I want to add a tracked trailer mover to our catalogue: a small battery crawler, steered by radio, that carries the nose of an unhitched trailer and shunts it around. It's for boatyards, caravan dealers and small hire shops where one person has to park trailers that don't move by hand. Plan on 1,000 a year. We're a metalworking shop, and any plastic mould has to be a plain two-plate one, with no slides.

It should move a 2,500 kg trailer on level paving and firm grass, and I'd like it to take the same trailer up a 10% drive. Nose weight is normally up to 300 kg, 350 kg at worst, and the trailer's own jockey wheel lowers it on. The couplings are standard 50 mm ball ones (ISO 1103), sitting 350 to 450 mm above the ground. Yards are tight, so it must turn on the spot. Where a drive meets the road, mover and trailer can be 8 degrees out of line in any direction. I'd like at least 12 m/min, and half an hour on a charge at an average draw of 520 W. If the driver lets go, the radio drops out or the battery dies, it must stop and hold the trailer, on that slope too.

It lives outdoors, so IP54. Two people should be able to lift it into a van: 45 kg at most, on a footprint within 600 x 550 mm. We'll also sell a drawbar bracket for heavy work, drawn later to suit whatever you leave for it. So the ball has to come off by hand, and what's underneath should hitch no higher than 330 mm.

The designer's answer:

**1. Turn the brief into forces**

I assume 2% rolling resistance and a grip of 0.7.

- Level: 2,500 × 9.81 × 0.02 = 0.49 kN of pull.
- 10% slope: 2.44 kN more, so 2.93 kN.
- Grip with 350 kg of nose weight and a 37 kg machine: 387 × 9.81 × 0.7 = 2.66 kN.

Grip comes from the trailer's nose, so ballast isn't worth carrying. The worst load on the ball is 3.43 kN down with about 2.6 kN of pull, 4.3 kN together. If one end of the machine lifts, two wheels carry everything: (3.43 + 0.36) / 2 = 1.9 kN each.

**2. Put the tower ahead of the middle**

The ball's centre must be about 400 mm up, so the pull tries to tip the machine over its axles, which are 408 mm apart. With the tower in the middle, leaning 10 degrees, it tips at about 1.6 kN either way. With the tower 99.5 mm forward:

- tower leading: (3,433 N × 267 + 363 N × 204) / 399 = 2.48 kN;
- tower trailing: (3,433 × 68 + 363 × 204) / 399 = 0.77 kN.

The machine can turn round under the trailer, so I take the strong direction and accept the weak one. On a slope the tower must stay uphill. A stop with the tower leading pushes the weak way too, so a folding foot at each end must catch the machine before it goes over; its reach and ground clearance are to be worked out.

**3. Let the hitch swivel and tilt, with the stop inside one ring**

A 40 mm ball stud turns freely in a greased bronze cup and tilts 10 degrees every way. At the end of the tilt the ball load makes 2.58 kN × 207 mm + 3.43 kN × 36 mm = 0.66 kN·m. Over a 25.5 mm lever that is 26 kN. Set screws couldn't carry this, so a 42CrMo4 ring takes both the tower's foot on its top and the ball under its throat.

The socket's 8 mm base plate slides under two lips of the roof. Four M4 screws press it down and an M10 screw anchors it.

**4. Make the ball removable from a low tongue**

The tower ends in an 8 mm tongue whose top is 297 mm up. At 6 mm it would be the weakest piece: I estimate that it would yield between 3.8 and 5.1 kN at the ball, against 4.3. In bending, 8 mm is (8 / 6)² = 1.78 times as strong. The ball stands on a shoe that slides along the tongue and is held by one 8 mm linch pin. In double shear the pin sees 2,600 / (2 × 50) = 26 MPa, but bending governs, because the shoe's eye stands clear of the plates above and below it: 2,600 × 7.5 × 10.5 / 18 / 50 = 228 MPa. Mild steel yields near 235, and a tilted tower adds load, so the pin must be of stronger steel or the plates must sit closer to the eye. At tongue height the tipping limit with the tower leading rises to about 3.6 kN, above the grip. That is why the drawbar bracket suits heavy pulls.

**5. Build the chassis from two extrusions**

The body is a closed 6063 box, 441 mm long, with the tower's channel and the wings over the tracks in its section. It needs only sawing, drilling, tapping and anodising. Each track frame is a channel open toward the body. Two 8 mm bulkheads in each keep it square.

Four 10 mm steel ties join frames and body. Three lie low, because the outer wheel loads lift the frames' outer sides and pull their lower edges away from the body.

**6. Hold each wheel at both ends**

On an inner arm alone, 1.9 kN at 86 mm would put 163 N·m into a 6 mm aluminium plate. A steel outer arm takes about half the load instead. The 17 mm axle stands still, and an aluminium tube turns on two 6003 bearings round it. With track pull added, the outer bearing carries about 1.6 kN against a static rating near 3.2 kN.

Two identical acetal halves form each wheel. They have 0.7 mm of room to grow: 129 mm × 0.00011 × 50 K.

One bar a side turns two double cams, which push all four arms apart alike, so the axles stay square. I expect about 350 N in each track run.

**7. Lay the motors beside the wheels**

Inside the body there is 101 mm of width, and a gearmotor with its brake is 126 mm long. Inside the wheels, the gearboxes would carry the nose weight. So each motor lies across the frame and drives its wheel through a 1:1 spur pair. The 80 mm centre distance leaves 1.5 mm between the 52 mm gearbox and the 105 mm wheel.

| Per wheel | N·m |
|---|---|
| Level, 2,500 kg | 7 |
| 10% slope, 2,500 kg | 41 |
| Motor, rated / peak | 19.8 / 39 |
| Brake, 0.32 × 149 | 48 |

All four drives are the same assembly turned round, with no left and right parts.

**8. Let the wheels carry, and back the track with strips**

Road wheels would add axles and bearings between the motors. HDPE strips stand 2.5 mm clear of the track's teeth and touch only over a bump or in soft ground. A rib inside the track runs between the wheel halves and keeps it on when the machine skids round.

**9. Power, stop and wiring**

- A 25.9 V, 11 Ah pack holds 285 Wh: 33 minutes at 520 W.
- One board drives each track's two motors from its own bridge, limited to 25 A. A 50 A fuse protects the pack.
- It moves only while a key is held. Spring brakes close without power.
- The latching power switch cuts the main relay and the gate supply, whatever the controller does.
- Motor leads enter by M16 glands. A loop in each lets it be plugged in with the tray drawn out.

**Making, at 1,000 a year**

- Body, track frames: extruded, sawn, drilled and tapped in jigs, anodised; the frames are also notched for the gear cases.
- Gear cases: die-cast, 4,000 a year; joint face and bores cut in one set-up.
- End caps, side covers, wheel halves, strips: two-plate moulds, every opening along the pull. One cap serves both ends.
- Arms, bulkheads, cams, panels, tray: laser-cut; the inner arms and bulkheads are then machined, the tray bent.
- Axles, hubs, gears, tower joint: turned; gears hobbed.
- Tower and shoe: sawn, laser-cut, bent and turned steel, welded, then zinc-plated.
- Tracks: rubber cured round aramid ply.
- Bought: gearmotors, bearings, seals, battery, relay, plugs, fasteners.

**Assembly**

1. Build hubs, greased gear cases with motors, and drives on their inner arms; fit bulkheads and strips to the frames.
2. Fit tower base, glands and ties to the body.
3. On each side set the tension bar with its inner cam, bolt the drives on loosely, plug in their motors, and bolt on the frame with 5 N·m.
4. Slip on the tracks, then the outer wheel halves, outer arms and outer cams.
5. Turn each tension bar with 7 N·m and tighten the arms, the inner ones through holes in the frame's back.
6. Fit guide tabs and covers.
7. Slide in tray and battery and close the caps on their gaskets.
8. Set in the tower, then pin on the ball.

For service, the battery comes out behind the rear cap and the electronics behind the front one.

**Check against the brief**

- 2,500 kg on level paving: met with the tower leading and at least 50 kg on the ball. With the tower trailing it needs about 180 kg. Grass: to be tested.
- 2,500 kg up 10%: missed. It needs 2.93 kN; the tracks slip at 2.66 and the machine tips at 2.48. At rated motor torque the limit is about 1,200 kg, and even that needs about 190 kg on the ball. Trailers of that mass usually carry under 100 kg there, and with 100 kg the machine tips at (981 × 267 + 363 × 204) / 399 = 0.84 kN, or about 700 kg of trailer. More weight won't cure it: at 45 kg the grip is 395 × 9.81 × 0.7 = 2.71 kN. Would the buyer accept a limit on such a drive that falls with the nose weight, from 1,200 kg at 190 kg to 700 kg at 100 kg?
- Stop and hold: stopping is missed without the folding feet, and to be tested with them. The braked tracks can push with all their grip, 2.66 kN, and the machine tips the weak way at 0.77. Without help from rolling resistance, holding the full trailer on 10% is missed below about 345 kg of nose weight, even with the tower uphill. The brakes hold 3.4 kN, but the machine would tip or its tracks slide, so the trailer needs chocks. One driver can't place those in time, so a spring unit must pull the trailer's handbrake when key, radio or power goes. Its force, its stroke and its hold on the lever are still to be worked out.
- 350 kg nose weight: to be tested. I estimate that the tongue yields between 6.8 and 9.1 kN at the ball, against 4.3.
- Turning on the spot: to be tested fully loaded. With the weight shared evenly it takes about 30 N·m a wheel, above the rating and below the peak.
- 8 degrees out of line: met at the hitch, 10. Whether the folding feet clear such a bend is to be checked.
- 12 m/min: met, 39.7 rpm × 350 mm = 13.9.
- Half an hour at 520 W: 33 minutes by the pack's rating; to be tested in the cold and with an aged pack.
- Coupling height: met, ball centre at 402 mm upright.
- Ball off by hand, hitch under 330 mm: met, 297.
- Footprint: 540 x 475 mm as drawn; to be checked with the feet folded, which may add 60 mm to the length.
- Mass: 37.2 kg with the ball as drawn; to be checked with the feet and the spring unit, which may add 7.8 kg.
- IP54: to be tested.
- Two-plate moulds: met.

One more weak spot: the body's legs clear the ground by only 16 mm, so kerbs and deep ruts are out.

The model that follows has neither the folding feet nor the spring unit. Its release waits for both, for the mended linch pin joint, and for the buyer's answer about the drive.

design.py (build123d, millimetres) builds the pieces and their assembly, and ends with product, the parts list, where each made piece names the folder of its shop programs. Its other words: bodies: what moves as one, the first standing still; joins: how the copies of a body hold; joints: a tree, each at 0 in the pose drawn; after: joints that move first; holds_by: the pair that keeps a setting, or hand, or load; stops: copies that meet at the end of a range; couples: gears, screws, belts and cables; rolls: how it runs on the floor; cables: drawn only; order: each copy with the way it comes from, and how far; show: about six seconds of the product at work; comes_out: pulls right out; along: threaded on before the wire is fixed; carries: the load of its use; yearly: how many are made in a year; spec: the ratings, loads, sizes and flows of such a product; turn: leaves its place by turning; drives: what moves each axis; tools: tool points with their payload; tolerances: datums, sizes and fits that matter, by piece. Part 1 of 3:

FILE: design.py
"""Tracked trailer mover for 2,500 kg, with its low tower and ball adapter. x runs forward to the tower, y to the left, z up."""

import functools
import math

from build123d import *


# ---- Running gear
AXLE_X, AXLE_Z = 204, 66
TRACK_IN, TRACK_W = 65, 150  # inner edge from the middle, width
WHEEL_R, BAND = 52.5, 4.5  # the track's inner radius and its thickness
TREAD_ROWS, TREAD_SHIFT = 45, 2
LUG_H, LUG_TOP, LUG_FOOT = 9, 7.5, 13
LUG_BLOCKS = [(0, 50), (63, 99), (112, TRACK_W)]  # from the outer edge; two rows in three are the other way round
LUG_BEVEL, LUG_SLOPE = 7, 1.5  # at the track's edges, and between blocks
TRACK_TEETH, WHEEL_TEETH = 90, 27
TOOTH_H, TOOTH_TIP, TOOTH_FOOT = 3, 3, 5.3  # inside the track
TOOTH_FROM = 17  # the inner edge runs round the gear cases, and has no teeth
TOOTH_PITCH = 4 * AXLE_X / (TRACK_TEETH - WHEEL_TEETH)
CORD_R = WHEEL_TEETH * TOOTH_PITCH / (2 * math.pi)
CORD_T, CORD_W = 0.8, 147  # the ply that takes the pull, from the inner edge
GUIDE_ROOT, GUIDE_TIP, GUIDE_H, GUIDE_PLAY = 12, 10.5, 5.3, 0.5  # the track's inner rib, which runs between the wheel's halves

HALF_L, HALF_WEB, HALF_RIM, HALF_PLAY = 64.5, 3, 3, 0.7  # a wheel is two like mouldings on a tube, free to grow along it
RIM_L, WHEEL_DRAFT = HALF_L - GUIDE_ROOT / 2 - GUIDE_PLAY, 0.55
HALF_BORE, HALF_BOSS_R, SPOKES, SPOKE_T = 42.2, 24, 18, 1.6
DOGS, DOG_H = 3, 5  # the inner half drives the outer one by dogs on their bosses
WHEEL_PINS, WHEEL_PIN_R, WHEEL_PIN_L = 3, 28, 24  # dowels from the gear into the inner half
HUB_D, HUB_BORE, HUB_FLANGE_D, HUB_FLANGE, HUB_NOSE = 42, 33, 45, 2, 3  # the tube that carries both bearings, gear and halves
BEARING_BORE, BEARING_D, BEARING_W = 17, 35, 10  # ball bearing 6003
BEARING_SEAT, AXLE_D = BEARING_D - 0.02, BEARING_BORE - 0.01  # N7 in the hub, g6 on the standing axle
AXLE_SEAT_D, AXLE_HEAD_D, AXLE_HEAD, AXLE_EYE, AXLE_PLAY, SHIM_T = 18, 21, 1.8, 17.1, 0.5, 1.5  # the axle's head holds the wheel to the inner arm

MODULE, GEAR_TEETH, PINION_TEETH, BACKLASH = 2, 40, 40, 0.15  # final drive
GEAR_W, GEAR_BOSS_D, GEAR_L = 12, 70, 20
PINION_W, PINION_HUB_D, PINION_L = 11, 26, 16
MOTOR_X = AXLE_X - MODULE * (GEAR_TEETH + PINION_TEETH) / 2
GEARBOX_D, GEARBOX_L, MOTOR_L, BRAKE_D, BRAKE_L = 52, 56, 56, 46, 14
MOTOR_PILOT, MOTOR_PCD, MOTOR_SHOULDER, M5_SINK = 25, 42, 6, 11.2
SHAFT_D, KEY, KEY_L, KEY_SUNK, KEY_ROOM = 15, 5, 16, 3, 2.3  # key DIN 6885 A
CIRCLIPS = {15: (14.3, 1.1, 1, 2.2, 3.6, 1.7), 17: (16.2, 1.1, 1, 2.3, 3.8, 1.7), 42: (39.5, 1.85, 1.75, 4.5, 6.5, 2.5)}  # DIN 471: groove, its width, thickness, back, lug, hole

CASE_R, CASE_H, CASE_WALL, CASE_FLOOR, CASE_SLOPE = 46.4, 20, 3, 5, 50  # the greased case round the gears; the inner arm is its lid
CASE_DRAFT, CORE_DRAFT, CASE_SEAL_D = 1.5, 2.5, 78
GUARD_R, GUARD_H, GUARD_T = 58, 90, 2.5
CASE_PIN_X, CASE_SCREW_X, CASE_BOSS_Z, CASE_BOSS_R, CASE_THREAD, CASE_DRILLED = 156, 172, 39.5, 5.5, 12, 15.5
TAIL_START, TAIL_H, FINGER_W, CASE_LUG_X, CASE_LUG_T = 35, 54, 12, 12, 4  # the lug keeps the inner cam on its bar
INNER_ARM_T, HUB_POCKET_D, HUB_POCKET = 6, 30, 4.8
OUTER_ARM_H, OUTER_ARM_T, OUTER_ARM_NOSE = 40, 6, 22
INNER_BOLTS_X, OUTER_BOLT_X = (46, 70), 125
SLOT_W, SLOT_L, ARM_PLAY = 9, 14, 0.4  # the arms slide between ribs, to tension the track
DOWEL_D, DOWEL_L, DOWEL_SUNK = 6, 16, 10.5
DOWEL_TIGHT, DOWEL_SLIP = 5.97, 6.1  # in case, gear and tension bar; in the inner arm and the body
CAM_R, CAM_THROW, CAM_T, CAM_PLAY = 17, 2, 5, 0.3  # two cams on one bar push all four arms of a track apart alike
BAR_W, BAR_T, BAR_END, BAR_HOLE = 15, 12, 232.5, 19.5
SPRING_PIN_D, SPRING_PIN_L, SPRING_PIN_WALL, SPRING_PIN_CHAMFER, SPRING_PIN_SLOT = 3, 24, 0.6, 0.6, 0.36  # ISO 8752

FRAME_L, FRAME_OUT, FRAME_HALF_H = 280, 216, 46.5
FRAME_WALL, FRAME_WEB, FRAME_BAND, FRAME_LIP = 6, 3.7, 10, 4
FRAME_FLOOR, FRAME_FOOT, FRAME_MOUTH = 32.2, 44.5, 30.5  # from the axles: the lower web's underside, the back's lower edge, the upper lip's edge
NOTCH_X, NOTCH_Y, ACCESS_D = 84, 82.5, 21  # corners cut away for the gear cases; holes for the socket that tightens the inner arms
BULKHEAD_X, BULKHEAD_T, BULKHEAD_END, BULKHEAD_HORN, BULKHEAD_LEAD = 17.5, 8, 185, 14, 0.8  # two plates keep each open frame square under the outer arms' load
BULKHEAD_SCREWS_Y, BULKHEAD_THREAD, BULKHEAD_DRILLED, M4_SINK = (71, 175), 10.5, 16, 8.96  # countersunk, clear of track and strips
TIE_D, TIE_HOLE, TIE_DROP, TIE_THREAD, TIE_DRILLED = 10, 10.3, 37.5, 13, 17
TIE_SHORT = 0.6  # at each end, so that the bolts always draw the frames against the body
TIES = [(-75, -TIE_DROP), (0, -TIE_DROP), (75, -TIE_DROP), (0, TIE_DROP)]  # x, height over the axles
TIE_SEAL_IN, TIE_SEAL_CORD, TIE_SEAL_BORE, TIE_SEAL_DEEP = 9.5, 2, 13, 2.6  # O-rings where the upper tie crosses the body
STRIP_L, STRIP_W, STRIP_WALL, STRIP_FACE, STRIP_RAMP, STRIP_SEAT, STRIP_DRAFT = 278, 30, 2.5, 4, 10, 4.3, 3
STRIP_CLEAR = 2.5  # over the track's teeth: on firm ground the wheels alone carry
STRIP_T = WHEEL_R - TOOTH_H - STRIP_CLEAR - FRAME_FLOOR
STRIPS_Y, STRIP_SCREWS_X = (105, 180), (-110, -37.5, 37.5, 110)

TAB_X, TAB_W, TAB_T, TAB_TOP, TAB_SCREW_GAP = 126, 28, 1.5, 76, 14  # heights over the axles
TAB_FOOT, TAB_NECK, TAB_NECK_W = (34, 46), 52.5, 17
TAB_FLAT, TAB_BEND_R, TAB_FLARE, TAB_FLARE_ANGLE = 18, 4 * TAB_T, 2.5, 22

COVER_R, COVER_RIM, DOME_R, DOME_H, COVER_WALL = 51.5, 7.5, 39.5, 21.5, 2.5
RECESS_R, RECESS_DEEP = 15.3, 0.8
COVER_SCREW_X, COVER_SCREW_Z = 97.5, 40
SLEEVE_D, SLEEVE_L, SLEEVE_HOLE = 6, 5, 6.2  # the screws of covers and caps are tightened on flanged steel sleeves
SLEEVE_FLANGE_D, SLEEVE_FLANGE = 9, 0.8
PAD_W, PAD_H = 34, 9.2  # raised pads over the tabs' screws

# ---- Body
BODY_L, BODY_Y, BODY_WALL = 441, 55, 4.5
LEG_Z, BELLY_Z, FLOOR_Z, CEILING_Z = 16, 36, 42.5, 153.5
CHANNEL_Z, LIP_Z, ROOF_Z, CHANNEL_Y, CHANNEL_SLOT_Y = 158.5, 167, 171.5, 39, 46.5
WING_FLAT_Y, WING_R, WING_T, WING_Y, WING_TIP_Z = 48, 55, 3.2, 92, 144
WING_GROOVES, GROOVE_FIRST, GROOVE_STEP, GROOVE_DEEP = 6, 22, 5, 0.7  # degrees down the wing
BAND_Y, BAND_TOP, RIB_Y, RIB_T = 45, 74, 61, 3.2  # the thick wall that takes the bolts; ribs that guide the inner arms
SPINE_W, SPINE_T = 20, 4  # under the channel, for the screw that anchors the tower
GLAND_X, GLAND_Z, PIVOT_DEEP = 27, 18.5, 6.5  # glands, over the axles; the hole in which the tension bar turns
BATTERY = (180, 80, 70)
BATTERY_FRONT = -36.5
GASKET_T, GASKET_SQUEEZED = 3, 2  # closed-cell foam

CAP_X = BODY_L / 2 + GASKET_SQUEEZED
CAP_WALL, CAP_FLANGE, CAP_DRAFT = 2.8, SLEEVE_L - GASKET_SQUEEZED, 2
CAP_BULGE, CAP_BULGE_R, CAP_BULGE_Z = 38.3, 210, 82
CAP_Y = BODY_Y - 0.6  # the inner arms' noses pass beside the caps
CAP_OUTLINE = [(CAP_Y, BELLY_Z, 4), (CAP_Y, 142.3, 1), (93.3, 142.3, 3.5), (93.3, 150.7, 3.5), (75.5, 172.3, 50)]
CAP_SCREW_Y, CAP_SCREWS_Z, CAP_THREAD, CAP_DRILLED = 49.5, (43, 152), 13.5, 17
BAY_Y, BAY_TOP, BAY_BOTTOM, BAY_DEPTH, BAY_LEAN = 38, 156, 96, 19.8, 10  # the leaning bay of the panel
AERIAL_R, AERIAL_FRONT = 10.5, 26.8
AERIAL_AT, AERIAL_L, AERIAL_T, AERIAL_WRAP = 137.5, 25, 0.2, 60  # a flexible aerial is stuck inside the boss
DRAINS, DRAIN_W, DRAIN_H, DRAIN_PITCH, DRAIN_Z = 5, 13, 4.5, 15, 162.5
FLUTES_Z, FLUTE_W, FLUTE_H, FLUTE_DEEP = (52, 66.5, 81), 78, 6, 1.2
PANEL_W, PANEL_TOP, PANEL_BOTTOM, PANEL_T = 72, 1.5, 59, 1.5  # measured down the bay
PANEL_RIM, PANEL_RIM_H, PANEL_PLAY = 1.3, 2, 0.3  # the raised frame round the panel
CHARGE_AT, BUTTON_AT, LAMP_AT = (-22, -20), (22, -44), (-22, -44)
SEAL_T, SEAL_SQUEEZED = 0.6, 0.5  # under socket and switch
FOAM_W, FOAM_H, FOAM_T, FOAM_R = 70, 32, 9, 4  # pad behind the battery

# ---- Electrics
TRAY_FRONT, TRAY_W, TRAY_T, TRAY_FLANGE = 218, 80, 2, 25
TRAY_SCREWS = [(-20, -28), (152, 0)]
BOARD_X, BOARD_BACK, BOARD_FRONT, BOARD_W, BOARD_T, STANDOFF_H = 141, -95, 75, 78, 1.6, 6
BOARD_HOLES = [(u, v) for u in (-90, 6, 70) for v in (-34, 34)]
BOARD_Z = FLOOR_Z + STANDOFF_H
BATTERY_PLUG, RELAY_PLUG, PANEL_PLUG, AERIAL_PLUG = (-87, 0), (22, 30), (52, -30), (69, 5)
MOTOR_PLUGS = [(-28, -33), (-28, -24), (-28, 33), (-28, 24)]
BRAKE_PLUGS = [(-32, -5), (-21.5, -5), (-32, 5), (-21.5, 5)]
BATTERY_PINS, MOTOR_PINS, SIGNAL_PINS = 7.2, 5, 2.5  # pitch of the plugs XT60, XT30 and XH
THERMAL_PADS = [(u, v) for u in (-62, -12) for v in (-24, 24)]
RELAY_X, RELAY_EAR = 26, 21
COIL_FUSE_AT, COIL_FUSE_EAR, COIL_FUSE_H = (-16, 0), 17, 11
PACK_PLUG, CHARGE_PLUG, PACK_PLUG_SUNK = (-165, -10), (-165, 14), 8  # on the battery's top, within reach from the rear
MAIN_FUSE, MAIN_FUSE_Z, MAIN_FUSE_SUNK = (29.2, 8.9, 21.6), 50, 10  # a MAXI blade fuse in the battery's rear face
XT60, XT30, THERMAL_PAD_T, BONDED_SEAL_T = (15.6, 8.2, 24), (10.2, 5.2, 20), 4.5, 1
MOTOR_SOCKET = (-30, 16, -104)  # the end of the sealed plug on the motor's can, from its face

# ---- Tower; heights w run up the tower from the centre of its ball, s along the tongue
TOWER_X, PIVOT_Z = 99.5, 192
LEAN, LEAN_LIMIT, SWIVEL = 8, 10, -52
BASE_L, BASE_W, BASE_T, BASE_SCREW_X, BASE_SCREW_Y, BASE_SCREW_L = 122, 92, 8, 28.5, 43.5, 6
ANCHOR_D, ANCHOR_SUNK = 10, 0.2  # the screw under the socket that takes the pull
SOCKET_D, SOCKET_BORE, SOCKET_TOP, SOCKET_SCREW_Z, SOCKET_SCREW_L = 60, 52, 209, 202, 6
SOCKET_BEAD, FOOT_BEAD, POST_BEAD = 3.5, 0.75, 2.5  # the weld beads are drawn as flares on the turned pieces
STUD_BALL, STUD_NECK, STUD_FLAT, STUD_PILOT, STUD_THREAD, PILOT_TOP, STUD_TOP = 40, 26, 14, 20, 16, 36, 56
STUD_GROOVE_D, STUD_GROOVE_W, STUD_KEY, STUD_KEY_DEEP, STUD_DRILLED = 16, 6.4, 10, 9, 12  # for its set screw, and for the hexagon key that tightens it
SEAT_R, RING_D, RING_TOP, RING_THROAT, CUP_D, CUP_TOP = 20.05, 51.85, 17.5, 33.4, 39.95, -8
TUBE_D, TUBE_WALL, FOOT_W, TUBE_W, FOOT_TOP = 48.3, 4, 20.1, 32, 57
TUBE_DRAIN_D, TUBE_DRAIN_W = 4, 59.5
TONGUE_W, TONGUE_T, TONGUE_WIDE, TONGUE_NOSE, TONGUE_SHOULDER, TONGUE_HOLE = 97, 8, 64, 97, -40, 14
PIN_S, PIN_HOLE, EAR_R, EAR_ROOT = -56, 8.5, 12.5, 18
LOWER_LUG_W, LOWER_LUG_WIDE, LOWER_LUG_T, EYE_W = 80, 42, 6, 88
SHOE_L, SHOE_WIDE, SHOE_H, SHOE_T = 80, 88, 23, 5
SHOE_W = TONGUE_W + TONGUE_T + SHOE_T
LEDGE_IN, LEDGE_PLAY = 28, 0.4  # the ledges under the tongue's edges pass the tube and its weld
POST_D, POST_TOP, BALL_THREAD, BALL_SHANK = 47, 152, 20, 30
POST_LINE, POST_LINE_W, POST_LINE_DEEP = 4.5, 0.8, 0.5  # the groove under the post's top
BALL_D, BALL_FLAT, BALL_NECK, BALL_RISE, BALL_FLANGE_D, BALL_FLANGE_H = 49.8, 18, 27, 58, 48.5, 8  # tow ball ISO 1103
BALL_SPANNER, BALL_SPANNER_H = 41, 11

UP = (Align.CENTER, Align.CENTER, Align.MIN)
DOWN = (Align.CENTER, Align.CENTER, Align.MAX)


def tan(degrees):
    return math.tan(math.radians(degrees))


def polar(r, degrees):
    return r * math.cos(math.radians(degrees)), r * math.sin(math.radians(degrees))


def both_sides(half):
    """The corners of one half, and their mirror image about the second axis."""
    return half + [(-c[0], *c[1:]) for c in reversed(half)]


def about_x(half):
    """The corners of the lower half, and their mirror image about the first axis."""
    return half + [(c[0], -c[1], *c[2:]) for c in reversed(half)]


def contour(corners, inset=0):
    """The face inside anticlockwise corners (x, y) or (x, y, radius), moved in by inset."""
    points, bends = [Vector(c[0], c[1]) for c in corners], []
    for k, corner in enumerate(corners):
        come, go = (points[k] - points[k - 1]).normalized(), (points[(k + 1) % len(points)] - points[k]).normalized()
        turn = math.atan2(come.cross(go).Z, come.dot(go))
        left = Vector(-come.Y - go.Y, come.X + go.X).normalized()
        at = points[k] + left * (inset / math.cos(turn / 2))
        r = max(corner[2] - inset * math.copysign(1, turn), 0.3) if len(corner) > 2 else 0
        reach = r * abs(math.tan(turn / 2))
        bends.append((at - come * reach, at + left * math.copysign(r / math.cos(turn / 2) - r, turn), at + go * reach))
    edges = []
    for before, (start, middle, end) in zip(bends[-1:] + bends, bends):
        if (start - before[2]).length > 1e-6:
            edges.append(Edge.make_line(before[2], start))
        if (end - start).length > 1e-6:
            edges.append(Edge.make_three_point_arc(start, middle, end))
    return Face(Wire(edges))


def drafted(corners, z0, z1, draft, inset=0):
    """A prism from z0 to z1 whose sides lean in by draft degrees; inset holds at z0."""
    return Solid.make_loft([Pos(0, 0, z) * contour(corners, inset + abs(z - z0) * tan(draft)).outer_wire() for z in (z0, z1)], ruled=True)


def oblong(x0, y0, x1, y1, *radius):
    return [(x0, y0, *radius), (x1, y0, *radius), (x1, y1, *radius), (x0, y1, *radius)]


def turned(corners):
    """The solid of revolution about z of corners (r, z)."""
    with BuildPart() as part:
        with BuildSketch(Plane.XZ):
            add(contour(corners))
        revolve(axis=Axis.Z)
    return part.part


def tapped(d, pitch, thread, depth):
    """A blind tapped hole from z = 0 down."""
    core = (d - pitch) / 2
    return turned([(0, -depth - core / tan(59)), (core, -depth), (core, -thread), (d / 2, -thread), (d / 2, 0), (0, 0)])


def drilled(d, depth):
    """A blind hole from z = 0 down, with the drill's point."""
    return turned([(0, -depth - d / 2 / tan(59)), (d / 2, -depth), (d / 2, 0), (0, 0)])


def dowel_seat():
    """A blind hole from z = 0 down, reamed for a pressed dowel and drilled a little further."""
    r, core, depth = DOWEL_TIGHT / 2, (DOWEL_D - 0.3) / 2, DOWEL_SUNK + 0.5
    return turned([(0, -depth - core / tan(59)), (core, -depth), (core, -DOWEL_SUNK), (r, -DOWEL_SUNK), (r, 0), (0, 0)])


def circlip_groove(d, z):
    """The groove in a shaft of diameter d, from z up."""
    groove, width = CIRCLIPS[d][:2]
    return turned(oblong(groove / 2, z, d / 2 + 1, z + width))


def facing(at, way):
    """The place at a point whose z runs that way."""
    return Plane(origin=at, z_dir=way).location


# ---------------------------------------------------------------- body

WING_CENTRE = Vector(WING_FLAT_Y, ROOF_Z - WING_R)
CAP_SCREWS = [(y, z) for y in (-CAP_SCREW_Y, CAP_SCREW_Y) for z in CAP_SCREWS_Z]
BASE_SCREWS = [(x, y) for x in (-BASE_SCREW_X, BASE_SCREW_X) for y in (-BASE_SCREW_Y, BASE_SCREW_Y)]
ARM_BOLTS_X = [way * x for way in (-1, 1) for x in INNER_BOLTS_X]
TIE_SEATS = [facing((0, side * BODY_Y, AXLE_Z + TIE_DROP), (0, side, 0)) for side in (-1, 1)]


def body_section():
    """The extrusion: a closed box on two legs, with a channel for the tower and a grooved wing over each track."""
    inside, low, high = BODY_Y - BODY_WALL, AXLE_Z - CASE_R - ARM_PLAY, AXLE_Z + CASE_R + ARM_PLAY
    side, top = BATTERY[1] / 2 + 0.5, FLOOR_Z + BATTERY[2] + 0.7
    with BuildSketch() as wing:
        with Locations(WING_CENTRE):
            Circle(WING_R)
            Circle(WING_R - WING_T, mode=Mode.SUBTRACT)
        add(contour(oblong(WING_FLAT_Y, WING_TIP_Z, WING_Y, ROOF_Z + 1, 1)), mode=Mode.INTERSECT)
        for k in range(WING_GROOVES):
            with Locations(WING_CENTRE + Vector(*polar(WING_R + 1.2 - GROOVE_DEEP, 90 - GROOVE_FIRST - k * GROOVE_STEP))):
                Circle(1.2, mode=Mode.SUBTRACT)
    with BuildSketch() as section:
        add(contour(both_sides([
            (inside, BELLY_Z, 2), (inside, LEG_Z, 1), (RIB_Y, LEG_Z, 1), (RIB_Y, low, 0.5), (BODY_Y, low),
            (BODY_Y, high), (RIB_Y, high, 0.5), (RIB_Y, high + RIB_T, 0.5), (BODY_Y, high + RIB_T),
            (BODY_Y, ROOF_Z - 2), (WING_FLAT_Y, ROOF_Z - 2), (WING_FLAT_Y, ROOF_Z), (CHANNEL_Y, ROOF_Z, 1), (CHANNEL_Y, LIP_Z, 0.5),
            (CHANNEL_SLOT_Y, LIP_Z), (CHANNEL_SLOT_Y, CHANNEL_Z)])))
        add(wing.sketch)
        add(wing.sketch.mirror(Plane.YZ))
        add(contour(both_sides([  # steps and ribs hold the battery
            (side, FLOOR_Z), (side, FLOOR_Z + 3.5, 0.5), (BAND_Y, FLOOR_Z + 3.5, 1), (BAND_Y, BAND_TOP, 2), (inside, BAND_TOP + 1, 1),
            (inside, top - 3, 0.5), (side, top - 3, 0.5), (side, top), (side - 5, top, 0.5), (side - 5, top + 3, 0.5), (inside, top + 3, 2),
            (inside, CEILING_Z - 12, 2), (CAP_SCREW_Y - 6, CEILING_Z - 7, 2), (CAP_SCREW_Y - 6, CEILING_Z, 1),
            (SPINE_W / 2, CEILING_Z, 1), (SPINE_W / 2, CEILING_Z - SPINE_T, 1)])), mode=Mode.SUBTRACT)
    return section.sketch


def make_body():
    with BuildPart() as body:
        with BuildSketch(Plane.YZ):
            add(body_section())
        extrude(amount=BODY_L / 2, both=True)
        with BuildSketch(Plane.XZ):  # through both walls: ties, bolts of the inner arms, glands
            with Locations(*[(x, AXLE_Z + z) for x, z in TIES]):
                Circle(TIE_HOLE / 2)
            with Locations(*[(x, AXLE_Z) for x in ARM_BOLTS_X]):
                Circle(4)
            with Locations((-GLAND_X, AXLE_Z + GLAND_Z), (GLAND_X, AXLE_Z + GLAND_Z)):
                Circle(8)
        extrude(amount=BODY_Y, both=True, mode=Mode.SUBTRACT)
        with Locations(*TIE_SEATS):
            add(drilled(TIE_SEAL_BORE, TIE_SEAL_DEEP), mode=Mode.SUBTRACT)
        with Locations(*[facing((0, side * BODY_Y, AXLE_Z), (0, side, 0)) for side in (-1, 1)]):
            add(drilled(DOWEL_SLIP, PIVOT_DEEP), mode=Mode.SUBTRACT)
        with Locations((TOWER_X, 0, CHANNEL_Z)):
            Cylinder(ANCHOR_D / 2, CHANNEL_Z - CEILING_Z + SPINE_T, align=DOWN, mode=Mode.SUBTRACT)
        with Locations(*[(TOWER_X + x, y, LIP_Z) for x, y in BASE_SCREWS]):
            Cylinder(2, ROOF_Z - LIP_Z, align=UP, mode=Mode.SUBTRACT)
        with Locations(*[(x, y, BELLY_Z) for x, y in TRAY_SCREWS]):
            Cylinder(2.25, FLOOR_Z - BELLY_Z, align=UP, mode=Mode.SUBTRACT)
        with Locations(*[facing((way * BODY_L / 2, y, z), (way, 0, 0)) for way in (-1, 1) for y, z in CAP_SCREWS]):
            add(tapped(4, 0.7, CAP_THREAD, CAP_DRILLED), mode=Mode.SUBTRACT)
    return body.part


# The cap's x is the body's y, its y the height, its z points out of the body.
def bay_depth(height):
    return BAY_DEPTH + (BAY_TOP - height) * tan(BAY_LEAN)


PANEL_PLANE = Plane((0, BAY_TOP, BAY_DEPTH), x_dir=(1, 0, 0), z_dir=(0, tan(BAY_LEAN), 1))


def cap_bulge(wall=0):
    with BuildPart() as ball:
        with Locations((0, CAP_BULGE_Z, CAP_BULGE - CAP_BULGE_R)):
            Sphere(CAP_BULGE_R - wall, rotation=(90, 0, 0))
    return ball.part


def cap_bay(wall=0):
    """What the roof channel's outlet, the panel's bay and the scoop below it take from the cap; the aerial's boss stands in it."""
    shelf = [(CHANNEL_Z - 0.5 + 3 * tan(7), 0), (CHANNEL_Z - 0.5 - 47 * tan(7), 50)]
    lip = CHANNEL_Z - 0.5 - (BAY_DEPTH - CAP_FLANGE) * tan(7)
    side_view = [(BAY_BOTTOM - 30, 50), (BAY_BOTTOM - 30, bay_depth(BAY_BOTTOM) + 19), (BAY_BOTTOM, bay_depth(BAY_BOTTOM)), (lip, bay_depth(lip)),
                 (CHANNEL_Z - 0.5, CAP_FLANGE), (ROOF_Z + 10, CAP_FLANGE), (ROOF_Z + 10, 50)]
    with BuildPart() as boss:
        with Locations((0, BAY_TOP - 20, AERIAL_FRONT - AERIAL_R)):
            Cylinder(AERIAL_R - wall, 60, rotation=(90, 0, 0))
        with BuildSketch(Plane.YZ):
            add(contour([(BAY_BOTTOM, 0), *shelf, (BAY_BOTTOM, 50)], wall))
        extrude(amount=AERIAL_R + 1, both=True, mode=Mode.INTERSECT)
    with BuildPart() as bay:
        with BuildSketch(Plane.YZ):
            add(contour(side_view, -wall))
        extrude(amount=BAY_Y + 10, both=True)
        if wall:  # the bar across the channel is solid
            add(Pos(0, ROOF_Z, 0) * Box(2 * BAY_Y + 20, 2 * (ROOF_Z - CHANNEL_Z), 4))
        add(drafted(oblong(-BAY_Y, 60, BAY_Y, 200), -1, 60, -1.5, -wall), mode=Mode.INTERSECT)
        add(boss.part, mode=Mode.SUBTRACT)
    return bay.part


def cap_pockets(wall=0):
    """The pockets of the four screws, and the finger notch in each side."""
    corner = oblong(CAP_SCREW_Y - 5, 25, 70, CAP_SCREWS_Z[0] + 5, 4.5)
    notch = [(46, 112, 4), (70, 99, 4), (70, 138, 4), (46, 124, 4)]
    floor = -1 if wall else CAP_FLANGE
    with BuildPart() as pockets:
        for shape in (corner, notch):
            add(drafted(shape, floor, 45, -CAP_DRAFT, -wall))
        with Locations((CAP_SCREW_Y, CAP_SCREWS_Z[1], floor)):
            Cone(5.5 + wall, 6.3 + wall, 40, align=UP)
        mirror(about=Plane.YZ)
    return pockets.part


@functools.cache
def cap_skin():
    with BuildPart() as skin:
        add(drafted(both_sides(CAP_OUTLINE), 0, CAP_BULGE + 1, CAP_DRAFT))
        add(cap_bulge(), mode=Mode.INTERSECT)
        fillet(skin.faces().filter_by(GeomType.SPHERE)[0].edges(), 1.5)
        add(cap_bay(), mode=Mode.SUBTRACT)
        add(cap_pockets(), mode=Mode.SUBTRACT)
        with BuildSketch(PANEL_PLANE.offset(-0.5)):
            side, low = PANEL_W / 2 + PANEL_PLAY, -PANEL_BOTTOM - PANEL_PLAY
            add(contour(oblong(-side - PANEL_RIM, low - PANEL_RIM, side + PANEL_RIM, -PANEL_TOP, 0.5)))
            add(contour(oblong(-side, low, side, 1, 0.5)), mode=Mode.SUBTRACT)
        extrude(amount=PANEL_RIM_H + 0.5, dir=(0, 0, 1))
        with BuildPart(mode=Mode.SUBTRACT):  # three flutes under the panel
            for z in FLUTES_Z:
                add(drafted(oblong(-FLUTE_W / 2, z - FLUTE_H / 2, FLUTE_W / 2, z + FLUTE_H / 2, 1), 25, 40, -2))
            add(cap_bulge(FLUTE_DEEP), mode=Mode.SUBTRACT)
        with BuildSketch():
            with Locations((0, ROOF_Z + 2.5)):  # the bar across the channel, and its drains
                Rectangle(2 * BAY_Y - 1, 10)
            with Locations((0, DRAIN_Z)), GridLocations(DRAIN_PITCH, 0, DRAINS, 1):
                RectangleRounded(DRAIN_W, DRAIN_H, 0.8)
            with Locations(*CAP_SCREWS):
                Circle(SLEEVE_HOLE / 2)
        extrude(amount=CAP_FLANGE + 0.1, mode=Mode.SUBTRACT)
        for at, d in ((CHARGE_AT, 21), (BUTTON_AT, 21), (LAMP_AT, 8)):  # behind the panel, with room for a socket on the nuts
            with Locations(PANEL_PLANE.from_local_coords((*at, -1.4))):
                Cylinder(d / 2, 10, mode=Mode.SUBTRACT)
    return skin.part


@functools.cache
def cap_room():
    with BuildPart() as room:
        add(drafted(both_sides(CAP_OUTLINE), -1, CAP_BULGE, CAP_DRAFT, CAP_WALL))
        add(cap_bulge(CAP_WALL), mode=Mode.INTERSECT)
        add(cap_bay(CAP_WALL), mode=Mode.SUBTRACT)
        add(cap_pockets(CAP_WALL), mode=Mode.SUBTRACT)
        with BuildPart(mode=Mode.SUBTRACT):  # webs tie the upper screws' bosses to the walls beside them
            add(drafted(oblong(BAY_Y + 1, CAP_SCREWS_Z[1] - 5, CAP_SCREW_Y, CAP_SCREWS_Z[1] + 5.5), -1, 45, -CAP_DRAFT))
            add(drafted(oblong(CAP_SCREW_Y + 0.5, 141.5, CAP_Y + 2, CAP_SCREWS_Z[1]), -1, 45, -CAP_DRAFT))
            mirror(about=Plane.YZ)
        for y in (-25, 25):  # ribs that press on the battery's pad
            add(drafted(oblong(y - 0.7, 30, y + 0.7, 80), -1, 40, -0.6), mode=Mode.SUBTRACT)
    return room.part


def make_end_cap():
    with BuildPart() as cap:
        add(cap_skin())
        add(cap_room(), mode=Mode.SUBTRACT)
    return cap.part


# The gasket passes inside the lower sleeves and hangs on the upper ones.
GASKET_NOTCH = (CAP_SCREW_Y - SLEEVE_HOLE / 2, CAP_SCREWS_Z[0] + SLEEVE_HOLE / 2)
GASKET_OUTLINE = both_sides([(GASKET_NOTCH[0], BELLY_Z, 1), (*GASKET_NOTCH, 3), (CAP_Y, GASKET_NOTCH[1], 1), CAP_OUTLINE[1], (WING_Y, 142.8, 3), (WING_Y, 150.2, 3), (74.5, ROOF_Z, 48),
                             (CHANNEL_Y, ROOF_Z, 1), (CHANNEL_Y, CHANNEL_Z, 1)])
GASKET_WINDOW = both_sides([(42.5, FLOOR_Z, 1), (42.5, 50, 2), (BODY_Y - BODY_WALL, 54, 2), (BODY_Y - BODY_WALL, 140, 2), (43, 145, 2), (43, CEILING_Z, 1)])
GASKET_HOLES = [(y, z) for y, z in CAP_SCREWS if z > AXLE_Z]


def make_cap_gasket():
    with BuildPart() as gasket:
        with BuildSketch():
            add(contour(GASKET_OUTLINE))
            add(contour(GASKET_WINDOW), mode=Mode.SUBTRACT)
            with Locations(*GASKET_HOLES):
                Circle(SLEEVE_HOLE / 2, mode=Mode.SUBTRACT)
        extrude(amount=GASKET_T)
    return gasket.part


def make_aerial():
    r = AERIAL_R - CAP_WALL
    with BuildPart() as aerial:
        with BuildSketch(Plane.XZ.rotated((0, 0, -AERIAL_WRAP / 2))):
            add(contour(oblong(r - AERIAL_T, -AERIAL_L / 2, r, AERIAL_L / 2)))
        revolve(axis=Axis.Z, revolution_arc=AERIAL_WRAP)
    return aerial.part


def panel_outline():
    """A rectangle, cut out round the ellipse in which the aerial's boss meets the leaning bay."""
    lean = math.sin(math.radians(BAY_LEAN))
    middle, across, reach = (BAY_DEPTH + AERIAL_R - AERIAL_FRONT) / lean, AERIAL_R + 0.4, AERIAL_R / lean + 0.6
    half = [(across * math.sin(math.radians(t)), middle - reach * math.cos(math.radians(t))) for t in (15, 30, 45, 75)]
    rim = [*[(-u, v) for u, v in reversed(half)], (0, middle - reach), *half]
    with BuildSketch() as outline:
        add(contour(oblong(-PANEL_W / 2, -PANEL_BOTTOM, PANEL_W / 2, -PANEL_TOP, 1.5)))
        with BuildLine():
            for k in (0, 2, 4, 6):
                ThreePointArc(*rim[k:k + 3])
            Line(rim[0], rim[-1])
        make_face(mode=Mode.SUBTRACT)
    return outline.sketch


def make_blank_panel():
    with BuildPart() as panel:
        extrude(panel_outline(), amount=PANEL_T)
    return panel.part


def make_control_panel():
    with BuildPart() as panel:
        with BuildSketch():
            add(panel_outline())
            with Locations(CHARGE_AT, BUTTON_AT):
                Circle(6.1, mode=Mode.SUBTRACT)
            with Locations(LAMP_AT):
                Circle(2.55, mode=Mode.SUBTRACT)
        extrude(amount=PANEL_T)
    return panel.part


INSERT_FROM, INSERT_TO = -BODY_L / 2 + 1, TOWER_X - BASE_L / 2 - 1


def make_roof_insert():
    with BuildPart() as insert:
        with BuildSketch():
            add(contour(oblong(INSERT_FROM, -BASE_W / 2 + 1, INSERT_TO, BASE_W / 2 - 1, 2)))
        extrude(amount=PANEL_T)
    return insert.part


# ---------------------------------------------------------------- track units

FRAME_IN = FRAME_OUT - FRAME_WALL
OUTER_ARM_Y = FRAME_IN + FRAME_BAND
TIE_END = FRAME_IN - TIE_SHORT
ARM_Y = BODY_Y + INNER_ARM_T
MOTOR_Y = ARM_Y + CASE_H
GEAR_Y = ARM_Y + SHIM_T
WHEEL_Y = GEAR_Y + GEAR_L
WHEEL_OUT = WHEEL_Y + 2 * HALF_L
GUIDE_AT = WHEEL_Y + HALF_L - TRACK_IN
BULKHEADS_X = (-BULKHEAD_X, BULKHEAD_X)
BULKHEAD_SCREWS = [facing((x, y, z), (0, 0, up)) for z, up in ((FRAME_HALF_H, 1), (-FRAME_FLOOR, -1)) for x in BULKHEADS_X for y in BULKHEAD_SCREWS_Y]
TAB_SCREWS_X = [way * TAB_X + d for way in (-1, 1) for d in (-TAB_SCREW_GAP / 2, TAB_SCREW_GAP / 2)]
COVER_SCREWS = [(x, z) for x in (-COVER_SCREW_X, COVER_SCREW_X) for z in (-COVER_SCREW_Z, COVER_SCREW_Z)]


def frame_section():
    """A channel, open toward the body, that stands on the lower ties; two ribs on its back guide the outer arms. y as in the product, z from the axles."""
    guide, lip, roof, floor = OUTER_ARM_H / 2 + ARM_PLAY, BODY_Y + FRAME_LIP, FRAME_HALF_H - FRAME_WEB, FRAME_WEB - FRAME_FLOOR
    band = about_x([(FRAME_OUT, -guide - 3.5, 1), (OUTER_ARM_Y + 3, -guide - 3.5, 0.5), (OUTER_ARM_Y + 3, -guide, 0.5), (OUTER_ARM_Y, -guide)])
    return contour([
        (BODY_Y, -FRAME_HALF_H, 0.5), (lip, -FRAME_HALF_H, 0.5), (lip, -FRAME_FLOOR, 0.4), (FRAME_IN, -FRAME_FLOOR, 0.4), (FRAME_IN, -FRAME_FOOT, 0.5), (FRAME_OUT, -FRAME_FOOT, 1),
        *band, (FRAME_OUT, FRAME_HALF_H, 1), (BODY_Y, FRAME_HALF_H, 0.5), (BODY_Y, FRAME_MOUTH, 0.5), (lip, FRAME_MOUTH, 0.5), (lip, roof, 0.4), (FRAME_IN, roof, 0.5),
        (FRAME_IN, floor, 1), (BODY_Y, floor, 0.5)])


def make_track_frame():
    with BuildPart() as frame:
        with BuildSketch(Plane.YZ):
            add(frame_section())
        extrude(amount=FRAME_L / 2, both=True)
        with BuildSketch():
            add(contour(oblong(NOTCH_X, BODY_Y, FRAME_L / 2, NOTCH_Y)))
            mirror(about=Plane.YZ)
        extrude(amount=FRAME_HALF_H, both=True, mode=Mode.SUBTRACT)
        with BuildSketch(Plane.XZ.offset(-OUTER_ARM_Y)):
            with Locations(*TIES):
                Circle(3.3)
            with Locations(*COVER_SCREWS, *[(x, COVER_SCREW_Z) for x in TAB_SCREWS_X]):
                Circle(2)
            with Locations((-OUTER_BOLT_X, 0), (OUTER_BOLT_X, 0)):
                Circle(4)
            with Locations(*[(x, 0) for x in ARM_BOLTS_X]):
                Circle(ACCESS_D / 2)
            Circle(BAR_HOLE / 2)
        extrude(amount=FRAME_BAND, mode=Mode.SUBTRACT)
        with BuildSketch(Plane.XZ.offset(-BODY_Y)):
            with Locations(*TIES):
                Circle(TIE_HOLE / 2)
        extrude(amount=-FRAME_LIP - 1, mode=Mode.SUBTRACT)
        with Locations(*[(x, y, -FRAME_FLOOR) for x in STRIP_SCREWS_X for y in STRIPS_Y]):
            Cylinder(2, FRAME_WEB, align=UP, mode=Mode.SUBTRACT)
        with Locations(*BULKHEAD_SCREWS):
            CounterSinkHole(2.25, M4_SINK / 2, FRAME_WEB, 90)
    return frame.part


# A bulkhead has x as the product's y, and y = 0 midway between the frame's webs; it goes in either way up.
BULKHEAD_H, BULKHEAD_Z = FRAME_HALF_H + FRAME_FLOOR - 2 * FRAME_WEB, (FRAME_HALF_H - FRAME_FLOOR) / 2


def bulkhead_outline():
    """Its horns pass gland, cam and arm, and the upper one stops on the frame's lip; it ends short of the back, so that the webs can spring to it."""
    lip, edge, notch = BODY_Y + FRAME_LIP, BULKHEAD_H / 2, BULKHEAD_H / 2 - BULKHEAD_HORN
    return contour(about_x([(NOTCH_Y, -notch, 4), (lip, -notch, 1), (lip, -edge, 1), (BULKHEAD_END, -edge, 2)]))


def make_frame_bulkhead():
    with BuildPart() as bulkhead:
        with BuildSketch():
            add(bulkhead_outline())
        extrude(amount=BULKHEAD_T)
        with BuildSketch(Plane.YZ):  # a lead-in along both edges
            add(contour(both_sides([(BULKHEAD_H / 2 + 1, 0), (BULKHEAD_H / 2 + 1, BULKHEAD_T - BULKHEAD_LEAD - 1), (BULKHEAD_H / 2 - BULKHEAD_LEAD, BULKHEAD_T)])))
        extrude(amount=BULKHEAD_END, mode=Mode.INTERSECT)
        with Locations(*[facing((y, up * BULKHEAD_H / 2, BULKHEAD_T / 2), (0, up, 0)) for y in BULKHEAD_SCREWS_Y for up in (-1, 1)]):
            add(tapped(4, 0.7, BULKHEAD_THREAD, BULKHEAD_DRILLED), mode=Mode.SUBTRACT)
    return bulkhead.part


def make_cross_tie():
    with BuildPart() as tie:
        Cylinder(TIE_D / 2, 2 * TIE_END)
        with Locations(*[facing((0, 0, way * TIE_END), (0, 0, way)) for way in (-1, 1)]):
            add(tapped(6, 1, TIE_THREAD, TIE_DRILLED), mode=Mode.SUBTRACT)
    return tie.part


# A slide strip has z = 0 on the frame; it is hollow from that side, and bridges the lower ties.
STRIP_TIES_X, STRIP_GAP = [x for x, z in TIES if z < 0], TIE_D + 2


def strip_screw_hole(x, d):
    """Oblong toward the ends, where the strip grows in the sun."""
    half = d / 2 + abs(x) / 150
    return oblong(x - half, -d / 2, x + half, d / 2, d / 2)


def strip_skin():
    end = STRIP_L / 2
    with BuildPart() as skin:
        add(drafted(oblong(-end, -STRIP_W / 2, end, STRIP_W / 2, 3), 0, STRIP_T, STRIP_DRAFT))
        with BuildSketch(Plane.XZ):  # ramps for the track's teeth
            add(contour(both_sides([(end + 1, -1), (end + 1, STRIP_T - 2), (end - STRIP_RAMP, STRIP_T), (end - STRIP_RAMP - 1, STRIP_T + 1)])))
        extrude(amount=STRIP_W, both=True, mode=Mode.INTERSECT)
        for x in STRIP_SCREWS_X:  # the heads lie deep under the sliding face
            add(drafted(strip_screw_hole(x, 4.5), 0, STRIP_SEAT, -1), mode=Mode.SUBTRACT)
            add(drafted(strip_screw_hole(x, 8.6), STRIP_SEAT, STRIP_T, -1), mode=Mode.SUBTRACT)
    return skin.part


def strip_room():
    deep, half = STRIP_T - STRIP_FACE, STRIP_W / 2
    edges = [-STRIP_L / 2, *[x + way * STRIP_GAP / 2 for x in STRIP_TIES_X for way in (-1, 1)], STRIP_L / 2]
    with BuildPart() as room:
        for start, end in zip(edges[::2], edges[1::2]):
            add(drafted(oblong(start, -half, end, half, 4), 0, deep, STRIP_DRAFT, STRIP_WALL))
        for x in STRIP_SCREWS_X:
            add(drafted(strip_screw_hole(x, 13.4), 0, deep, -1), mode=Mode.SUBTRACT)
        for x in STRIP_TIES_X:
            add(drafted(oblong(x - STRIP_GAP / 2, -half - 1, x + STRIP_GAP / 2, half + 1), 0, deep, STRIP_DRAFT))
    return room.part


def make_slide_strip():
    with BuildPart() as strip:
        add(strip_skin())
        add(strip_room(), mode=Mode.SUBTRACT)
    return strip.part


def along_track(s):
    """The place s along the track's cords from the middle of the upper run, on its inner face: x along it, y outward."""
    bend, loop = math.pi * CORD_R, TRACK_TEETH * TOOTH_PITCH
    s = (s + AXLE_X) % loop
    run, s = divmod(s, loop / 2)
    turn = max(s - 2 * AXLE_X, 0) / bend * 180
    return Rot(0, 0, 180 * run) * Pos(min(s, 2 * AXLE_X) - AXLE_X, 0) * Rot(0, 0, -turn) * Pos(0, WHEEL_R)


def tread_row(blocks):
    foot, top = BAND - 1, BAND + LUG_H
    with BuildPart() as row:
        with BuildSketch():
            add(contour(both_sides([(LUG_FOOT / 2 + (LUG_FOOT - LUG_TOP) / 2 / LUG_H, foot), (LUG_TOP / 2, top)])))
        extrude(amount=TRACK_W)
        with BuildSketch(Plane.YZ):
            for a, b in blocks:
                add(contour([(foot, a), (BAND + 0.5, a), (top, a + (LUG_SLOPE if a else LUG_BEVEL)), (top, b - (LUG_SLOPE if b < TRACK_W else LUG_BEVEL)), (BAND + 0.5, b), (foot, b)]))
        extrude(amount=LUG_FOOT, both=True, mode=Mode.INTERSECT)
    return row.part


def track_opening():
    with BuildSketch() as opening:
        SlotCenterToCenter(2 * AXLE_X, 2 * WHEEL_R)
        with Locations(*[along_track(k * TOOTH_PITCH) for k in range(TRACK_TEETH)]):
            add(contour(both_sides([(TOOTH_TIP / 2, -TOOTH_H), (TOOTH_FOOT / 2 + (TOOTH_FOOT - TOOTH_TIP) / 2 / TOOTH_H, 1)])), mode=Mode.SUBTRACT)
    return opening.sketch


TREAD = [along_track(TREAD_SHIFT + k * TRACK_TEETH * TOOTH_PITCH / TREAD_ROWS) for k in range(TREAD_ROWS)]


def tread_rows():
    long_outside, long_inside = tread_row([(TRACK_W - b, TRACK_W - a) for a, b in LUG_BLOCKS]), tread_row(LUG_BLOCKS)
    return [place * (long_outside if k % 3 == 1 else long_inside) for k, place in enumerate(TREAD)]


def track_guide():
    tip, root = GUIDE_TIP / 2, GUIDE_ROOT / 2
    return swept_round_axles(contour([(WHEEL_R - GUIDE_H, GUIDE_AT - tip), (WHEEL_R, GUIDE_AT - root), (WHEEL_R + 1, GUIDE_AT - root),
                                      (WHEEL_R + 1, GUIDE_AT + root), (WHEEL_R, GUIDE_AT + root), (WHEEL_R - GUIDE_H, GUIDE_AT + tip)]))


def make_track_cord():  # the cords of the ply are drawn as one sheet
    with BuildPart() as ply:
        with BuildSketch():
            SlotCenterToCenter(2 * AXLE_X, 2 * CORD_R + CORD_T)
            SlotCenterToCenter(2 * AXLE_X, 2 * CORD_R - CORD_T, mode=Mode.SUBTRACT)
        extrude(amount=CORD_W)
    return ply.part


def make_track():  # z = 0 is the inner edge
    with BuildPart() as track:
        with BuildSketch():
            SlotCenterToCenter(2 * AXLE_X, 2 * (WHEEL_R + BAND))
            add(track_opening(), mode=Mode.SUBTRACT)
        extrude(amount=TRACK_W)
        with BuildSketch():
            SlotCenterToCenter(2 * AXLE_X, 2 * WHEEL_R)
        extrude(amount=TOOTH_FROM, mode=Mode.SUBTRACT)
        add(tread_rows())
        add(track_guide())
        add(make_track_cord(), mode=Mode.SUBTRACT)
    return track.part


# A wheel half has its closed face at z = 0; its rim ends at RIM_L, beside the track's rib, and the dogs on its boss mesh with the other half's round HALF_L.
WHEEL_TAPER = RIM_L * tan(WHEEL_DRAFT)
GROOVE_R, DOG_TIP = WHEEL_R - TOOTH_H - 0.2, HALF_L + DOG_H
WHEEL_PIN_PLACES = [polar(WHEEL_PIN_R, 360 / WHEEL_PINS * k) for k in range(WHEEL_PINS)]
WHEEL_PIN_HOLE = WHEEL_PIN_L / 2 + 1


def wheel_skin():
    boss = HALF_BOSS_R
    with BuildPart() as skin:
        add(turned([(0, 0), (WHEEL_R - WHEEL_TAPER, 0), (WHEEL_R, RIM_L), (boss, RIM_L), (boss - 0.15, DOG_TIP), (0, DOG_TIP)]))
        with PolarLocations(0, WHEEL_TEETH, 180 / WHEEL_TEETH):
            add(drafted(about_x([(GROOVE_R, -1.8), (WHEEL_R + 1, -3.4)]), RIM_L, 0, -WHEEL_DRAFT), mode=Mode.SUBTRACT)
        with PolarLocations(0, DOGS, -90 / DOGS):
            add(drafted(about_x([polar(10, -90 / DOGS), polar(35, -90 / DOGS)]), HALF_L - DOG_H, DOG_TIP + 1, -WHEEL_DRAFT, -0.05), mode=Mode.SUBTRACT)
        with Locations(*WHEEL_PIN_PLACES):
            add(turned([(0, 0), (3.25, 0), (3.1, WHEEL_PIN_HOLE), (0, WHEEL_PIN_HOLE)]), mode=Mode.SUBTRACT)
    return skin.part


def wheel_room():
    """The cells between the spokes, and the bore as it is moulded."""
    rim, boss, bore, taper = GROOVE_R - HALF_RIM, HALF_BOSS_R + 0.3, HALF_BORE / 2 - 0.25, (RIM_L - HALF_WEB) * tan(WHEEL_DRAFT)
    with BuildPart() as room:
        add(turned([(boss + taper, HALF_WEB), (rim - taper, HALF_WEB), (rim, RIM_L), (boss, RIM_L)]))
        with PolarLocations(0, WHEEL_TEETH):  # each tooth is cored from behind
            add(drafted(about_x([(GROOVE_R - 5.5, -2.9), (GROOVE_R - 0.3, -1.1)]), RIM_L, HALF_WEB, WHEEL_DRAFT))
        with PolarLocations(0, SPOKES, 180 / SPOKES):
            add(drafted(oblong(boss - 1, -SPOKE_T / 2, GROOVE_R + 1, SPOKE_T / 2), RIM_L, HALF_WEB, -WHEEL_DRAFT), mode=Mode.SUBTRACT)
        with Locations(*WHEEL_PIN_PLACES):
            Cone(5.9, 5.7, WHEEL_PIN_HOLE + 2.5, align=UP, mode=Mode.SUBTRACT)
        add(turned([(0, 0), (bore - DOG_TIP * tan(WHEEL_DRAFT), 0), (bore, DOG_TIP), (0, DOG_TIP)]))
    return room.part


def make_wheel_half():
    bore = HALF_BORE / 2
    with BuildPart() as half:
        add(wheel_skin())
        add(wheel_room(), mode=Mode.SUBTRACT)
        add(turned([(0, 0), (bore + 0.3, 0), (bore, 0.3), (bore, DOG_TIP), (0, DOG_TIP)]), mode=Mode.SUBTRACT)
    return half.part


# Hub and gear have z = 0 on the inner bearing's face.
HUB_GROOVE = GEAR_L + 2 * HALF_L + HALF_PLAY
HUB_L = HUB_GROOVE + 5.7
OUTER_BEARING = HUB_L - HUB_NOSE - BEARING_W
HUB_R = HUB_D / 2 - 0.02  # room for the gear's retaining compound

def make_wheel_hub():
    seat, bore, flange = BEARING_SEAT / 2, HUB_BORE / 2, HUB_FLANGE_D / 2
    with BuildPart() as hub:
        add(turned([(seat + 0.5, 0), (flange, 0), (flange, HUB_FLANGE), (HUB_R, HUB_FLANGE), (HUB_R, HUB_L - 0.5), (HUB_R - 0.5, HUB_L), (seat + 0.5, HUB_L), (seat, HUB_L - 0.5),
                    (seat, OUTER_BEARING), (bore, OUTER_BEARING), (bore, BEARING_W), (seat, BEARING_W), (seat, 0.5)]))
        add(circlip_groove(HUB_D, HUB_GROOVE), mode=Mode.SUBTRACT)
    return hub.part


def tooth_gaps(teeth):
    """The gaps between involute teeth at 20 degrees, with rounded roots; one tooth stands on +x."""
    pitch = MODULE * teeth / 2
    base, past_tip, root = pitch * math.cos(math.radians(20)), pitch + 1.1 * MODULE, pitch - 1.25 * MODULE
    involute = lambda r: math.degrees(math.sqrt((r / base) ** 2 - 1) - math.acos(base / r))
    half = lambda r: math.degrees((math.pi * MODULE + 2 * BACKLASH) / 4 / pitch) - involute(pitch) + involute(r)
    start = root + 0.45 * MODULE
    radii, foot = [start + (past_tip - start) * k / 4 for k in range(5)], half(start) - math.degrees(0.33 * MODULE / root)
    with BuildSketch() as gap:
        with BuildLine():
            for way in (-1, 1):
                Spline(*[polar(r, way * half(r)) for r in radii])
                ThreePointArc(polar(start, way * half(start)), polar(root + 0.14 * MODULE, way * (0.72 * half(start) + 0.28 * foot)), polar(root, way * foot))
            Line(polar(past_tip, -half(past_tip)), polar(past_tip, half(past_tip)))
            Line(polar(root, -foot), polar(root, foot))
        make_face()
    with BuildSketch() as gaps:
        with PolarLocations(0, teeth, 180 / teeth):
            add(gap.sketch)
    return gaps.sketch


def gear_blank():
    tip, boss, bore, recess = MODULE * (GEAR_TEETH + 2) / 2, GEAR_BOSS_D / 2, HUB_D / 2, HUB_FLANGE_D / 2 + 0.3
    return turned([(recess, 0), (tip, 0), (tip, GEAR_W), (boss, GEAR_W), (boss, GEAR_L - 1.5), (boss - 0.6, GEAR_L), (bore, GEAR_L),
                   (bore, HUB_FLANGE + 0.5), (bore + 0.5, HUB_FLANGE), (recess, HUB_FLANGE)])


def make_wheel_gear():
    """The case's seal runs on its boss."""
    with BuildPart() as gear:
        add(gear_blank())
        extrude(tooth_gaps(GEAR_TEETH), amount=GEAR_W, dir=(0, 0, 1), mode=Mode.SUBTRACT)
        with Locations(*WHEEL_PIN_PLACES):
            Cylinder(DOWEL_TIGHT / 2, GEAR_L, align=UP, mode=Mode.SUBTRACT)
    return gear.part


PINION_BORE = SHAFT_D + 0.02


def pinion_blank():
    tip, hub, bore = MODULE * (PINION_TEETH + 2) / 2, PINION_HUB_D / 2, PINION_BORE / 2
    return turned([(bore + 0.5, 0), (tip, 0), (tip, PINION_W), (hub, PINION_W), (hub, PINION_L), (bore, PINION_L), (bore, 0.5)])


def make_pinion():
    with BuildPart() as pinion:
        add(pinion_blank())
        extrude(tooth_gaps(PINION_TEETH), amount=PINION_W, dir=(0, 0, 1), mode=Mode.SUBTRACT)
        Box(SHAFT_D / 2 + KEY_ROOM, KEY, PINION_L, align=(Align.MIN, Align.CENTER, Align.MIN), mode=Mode.SUBTRACT)
    return pinion.part


# The axle's z = 0 is the inner arm's face toward the wheel.
AXLE_GROOVE = SHIM_T + OUTER_BEARING + BEARING_W + AXLE_PLAY
AXLE_TIP, AXLE_TAIL = OUTER_ARM_Y + OUTER_ARM_T + 2 - ARM_Y, 0.2 - INNER_ARM_T
AXLE_SEAT_R = AXLE_SEAT_D / 2 + 0.025  # pressed into the inner arm


def make_axle():
    r, seat, head, under = AXLE_D / 2, AXLE_SEAT_R, AXLE_HEAD_D / 2, AXLE_TAIL + AXLE_HEAD
    with BuildPart() as axle:
        add(turned([(0, AXLE_TAIL), (head, AXLE_TAIL), (head, under), (seat, under), (seat, -0.8), (r, -0.1), (r, AXLE_TIP - 1), (r - 1, AXLE_TIP), (0, AXLE_TIP)]))
        add(circlip_groove(BEARING_BORE, AXLE_GROOVE), mode=Mode.SUBTRACT)
    return axle.part


# Arms and gear case have x as in the product and y from the axles' height.
CASE_PINS, CASE_SCREWS = [[(x, way * CASE_BOSS_Z) for way in (-1, 1)] for x in (CASE_PIN_X, CASE_SCREW_X)]
MOTOR_SCREWS = [polar(MOTOR_PCD / 2, 45 + 90 * k) for k in range(4)]
CASE_DEEP, TAIL_SHOULDER = CASE_H - CASE_FLOOR, TAIL_START - 2
AXLE_RECESS_D, AXLE_RECESS = AXLE_HEAD_D + 0.6, INNER_ARM_T + AXLE_TAIL + AXLE_HEAD


def drive_outline(*end):
    """Round both gears, with a tail that lies in the frame and slopes away under the gland; end is the lower half of the tail's end."""
    knee, tail = MOTOR_X - CASE_R * tan(CASE_SLOPE / 2), TAIL_H / 2
    return about_x([*end, (TAIL_SHOULDER + tail - FINGER_W / 2, -tail, 6), (knee - (CASE_R - tail) / tan(CASE_SLOPE), -tail, 4), (knee, -CASE_R, CASE_R), (AXLE_X + CASE_R, -CASE_R, CASE_R)])


def make_inner_arm():
    """z = 0 lies on the body."""
    with BuildPart() as arm:
        with BuildSketch():
            add(contour(drive_outline((CAM_R, -FINGER_W / 2, 1), (TAIL_SHOULDER, -FINGER_W / 2, 3))))
            with Locations(*[(x, 0) for x in INNER_BOLTS_X]):
                SlotOverall(SLOT_L, SLOT_W, mode=Mode.SUBTRACT)
            with Locations(*CASE_PINS):
                Circle(DOWEL_SLIP / 2, mode=Mode.SUBTRACT)
            with Locations((AXLE_X, 0)):
                Circle(AXLE_SEAT_D / 2, mode=Mode.SUBTRACT)
        extrude(amount=INNER_ARM_T)
        with Locations((MOTOR_X, 0, INNER_ARM_T)):
            Cylinder(HUB_POCKET_D / 2, HUB_POCKET, align=DOWN, mode=Mode.SUBTRACT)
        with Locations((AXLE_X, 0)):
            Cylinder(AXLE_RECESS_D / 2, AXLE_RECESS, align=UP, mode=Mode.SUBTRACT)
        with Locations(*[facing((x, y, 0), (0, 0, -1)) for x, y in CASE_SCREWS]):
            CounterSinkHole(2.75, M5_SINK / 2, INNER_ARM_T, 90)
    return arm.part


def case_skin(stock=0):
    """z = 0 lies on the inner arm; the casting has so much stock there."""
    lead, back = CASE_SEAL_D / 2 + 0.5, -stock * tan(CORE_DRAFT)
    with BuildPart() as skin:
        with Locations((AXLE_X, 0)):
            add(turned([(0, -stock), (GUARD_R - back, -stock), (GUARD_R - GUARD_T * tan(CORE_DRAFT), GUARD_T), (CASE_R + 0.1, GUARD_T, 1.5), (CASE_R - 1, 2 * GUARD_T + 1), (0, 2 * GUARD_T + 1)]), rotation=(0, 0, 180))
        add(drafted(oblong(AXLE_X, -GUARD_H / 2, AXLE_X + GUARD_R + 5, GUARD_H / 2), -stock, CASE_H, CORE_DRAFT, back), mode=Mode.INTERSECT)
        add(drafted(drive_outline((TAIL_START, -FINGER_W / 2 - 2, 3)), -stock, CASE_H, CASE_DRAFT, -stock * tan(CASE_DRAFT)))
        add(drafted(oblong(CASE_LUG_X, -FINGER_W / 2, TAIL_START + 2, FINGER_W / 2, 2), -stock, CASE_LUG_T, CORE_DRAFT, back))
        with Locations((AXLE_X, 0, CASE_H)):  # the seal's lead-in
            Cone(lead - 1.3, lead, 1.3, align=DOWN, mode=Mode.SUBTRACT)
    return skin.part


def case_room(stock=0):
    """What the die's core forms: the gears' room, two pockets and a slot in the tail, and leads for the bores."""
    r, boss, back, tail = CASE_R - CASE_WALL, CASE_BOSS_R, -stock * tan(CORE_DRAFT), TAIL_H / 2 - CASE_WALL
    bosses = [corner for x in (CASE_PIN_X, CASE_SCREW_X) for corner in ((x - boss, -r, 1.5), (x - boss, boss - CASE_BOSS_Z, boss), (x + boss, boss - CASE_BOSS_Z, boss), (x + boss, -r, 1.5))]
    rail = SLOT_W / 2 + CASE_WALL + 0.8
    pocket = [(TAIL_START + 4.5, rail, 2), (MOTOR_X - CASE_R - 0.3, rail, 2), (MOTOR_X - CASE_R + 6, tail, 2), (TAIL_START + 4.5 + tail - rail, tail, 4)]
    lead = lambda d, deep: turned([(0, -stock), (d / 2 + stock * tan(CASE_DRAFT), -stock), (d / 2 - deep * tan(CASE_DRAFT), deep), (0, deep)])
    with BuildPart() as room:
        add(drafted(about_x([(MOTOR_X - r, -r, r), *bosses, (AXLE_X + r, -r, r)]), -stock, CASE_DEEP, CORE_DRAFT, back))
        add(drafted(pocket, -stock, CASE_DEEP, CORE_DRAFT, back))
        add(drafted([(x, -y, bend) for x, y, bend in reversed(pocket)], -stock, CASE_DEEP, CORE_DRAFT, back))
        fillet(room.edges().group_by(Axis.Z)[-1], 0.8)
        add(drafted(oblong(INNER_BOLTS_X[0] - SLOT_L / 2, -SLOT_W / 2, INNER_BOLTS_X[1] + SLOT_L / 2, SLOT_W / 2, SLOT_W / 2), CASE_H, -stock, -2))
        for x, d in ((AXLE_X, CASE_SEAL_D), (MOTOR_X, MOTOR_PILOT)):
            with Locations((x, 0)):
                add(lead(d - 0.5, CASE_H))
        for places, d in ((CASE_PINS, 5), (CASE_SCREWS, 3.8)):
            with Locations(*places):
                add(lead(d, 3 * d))
    return room.part
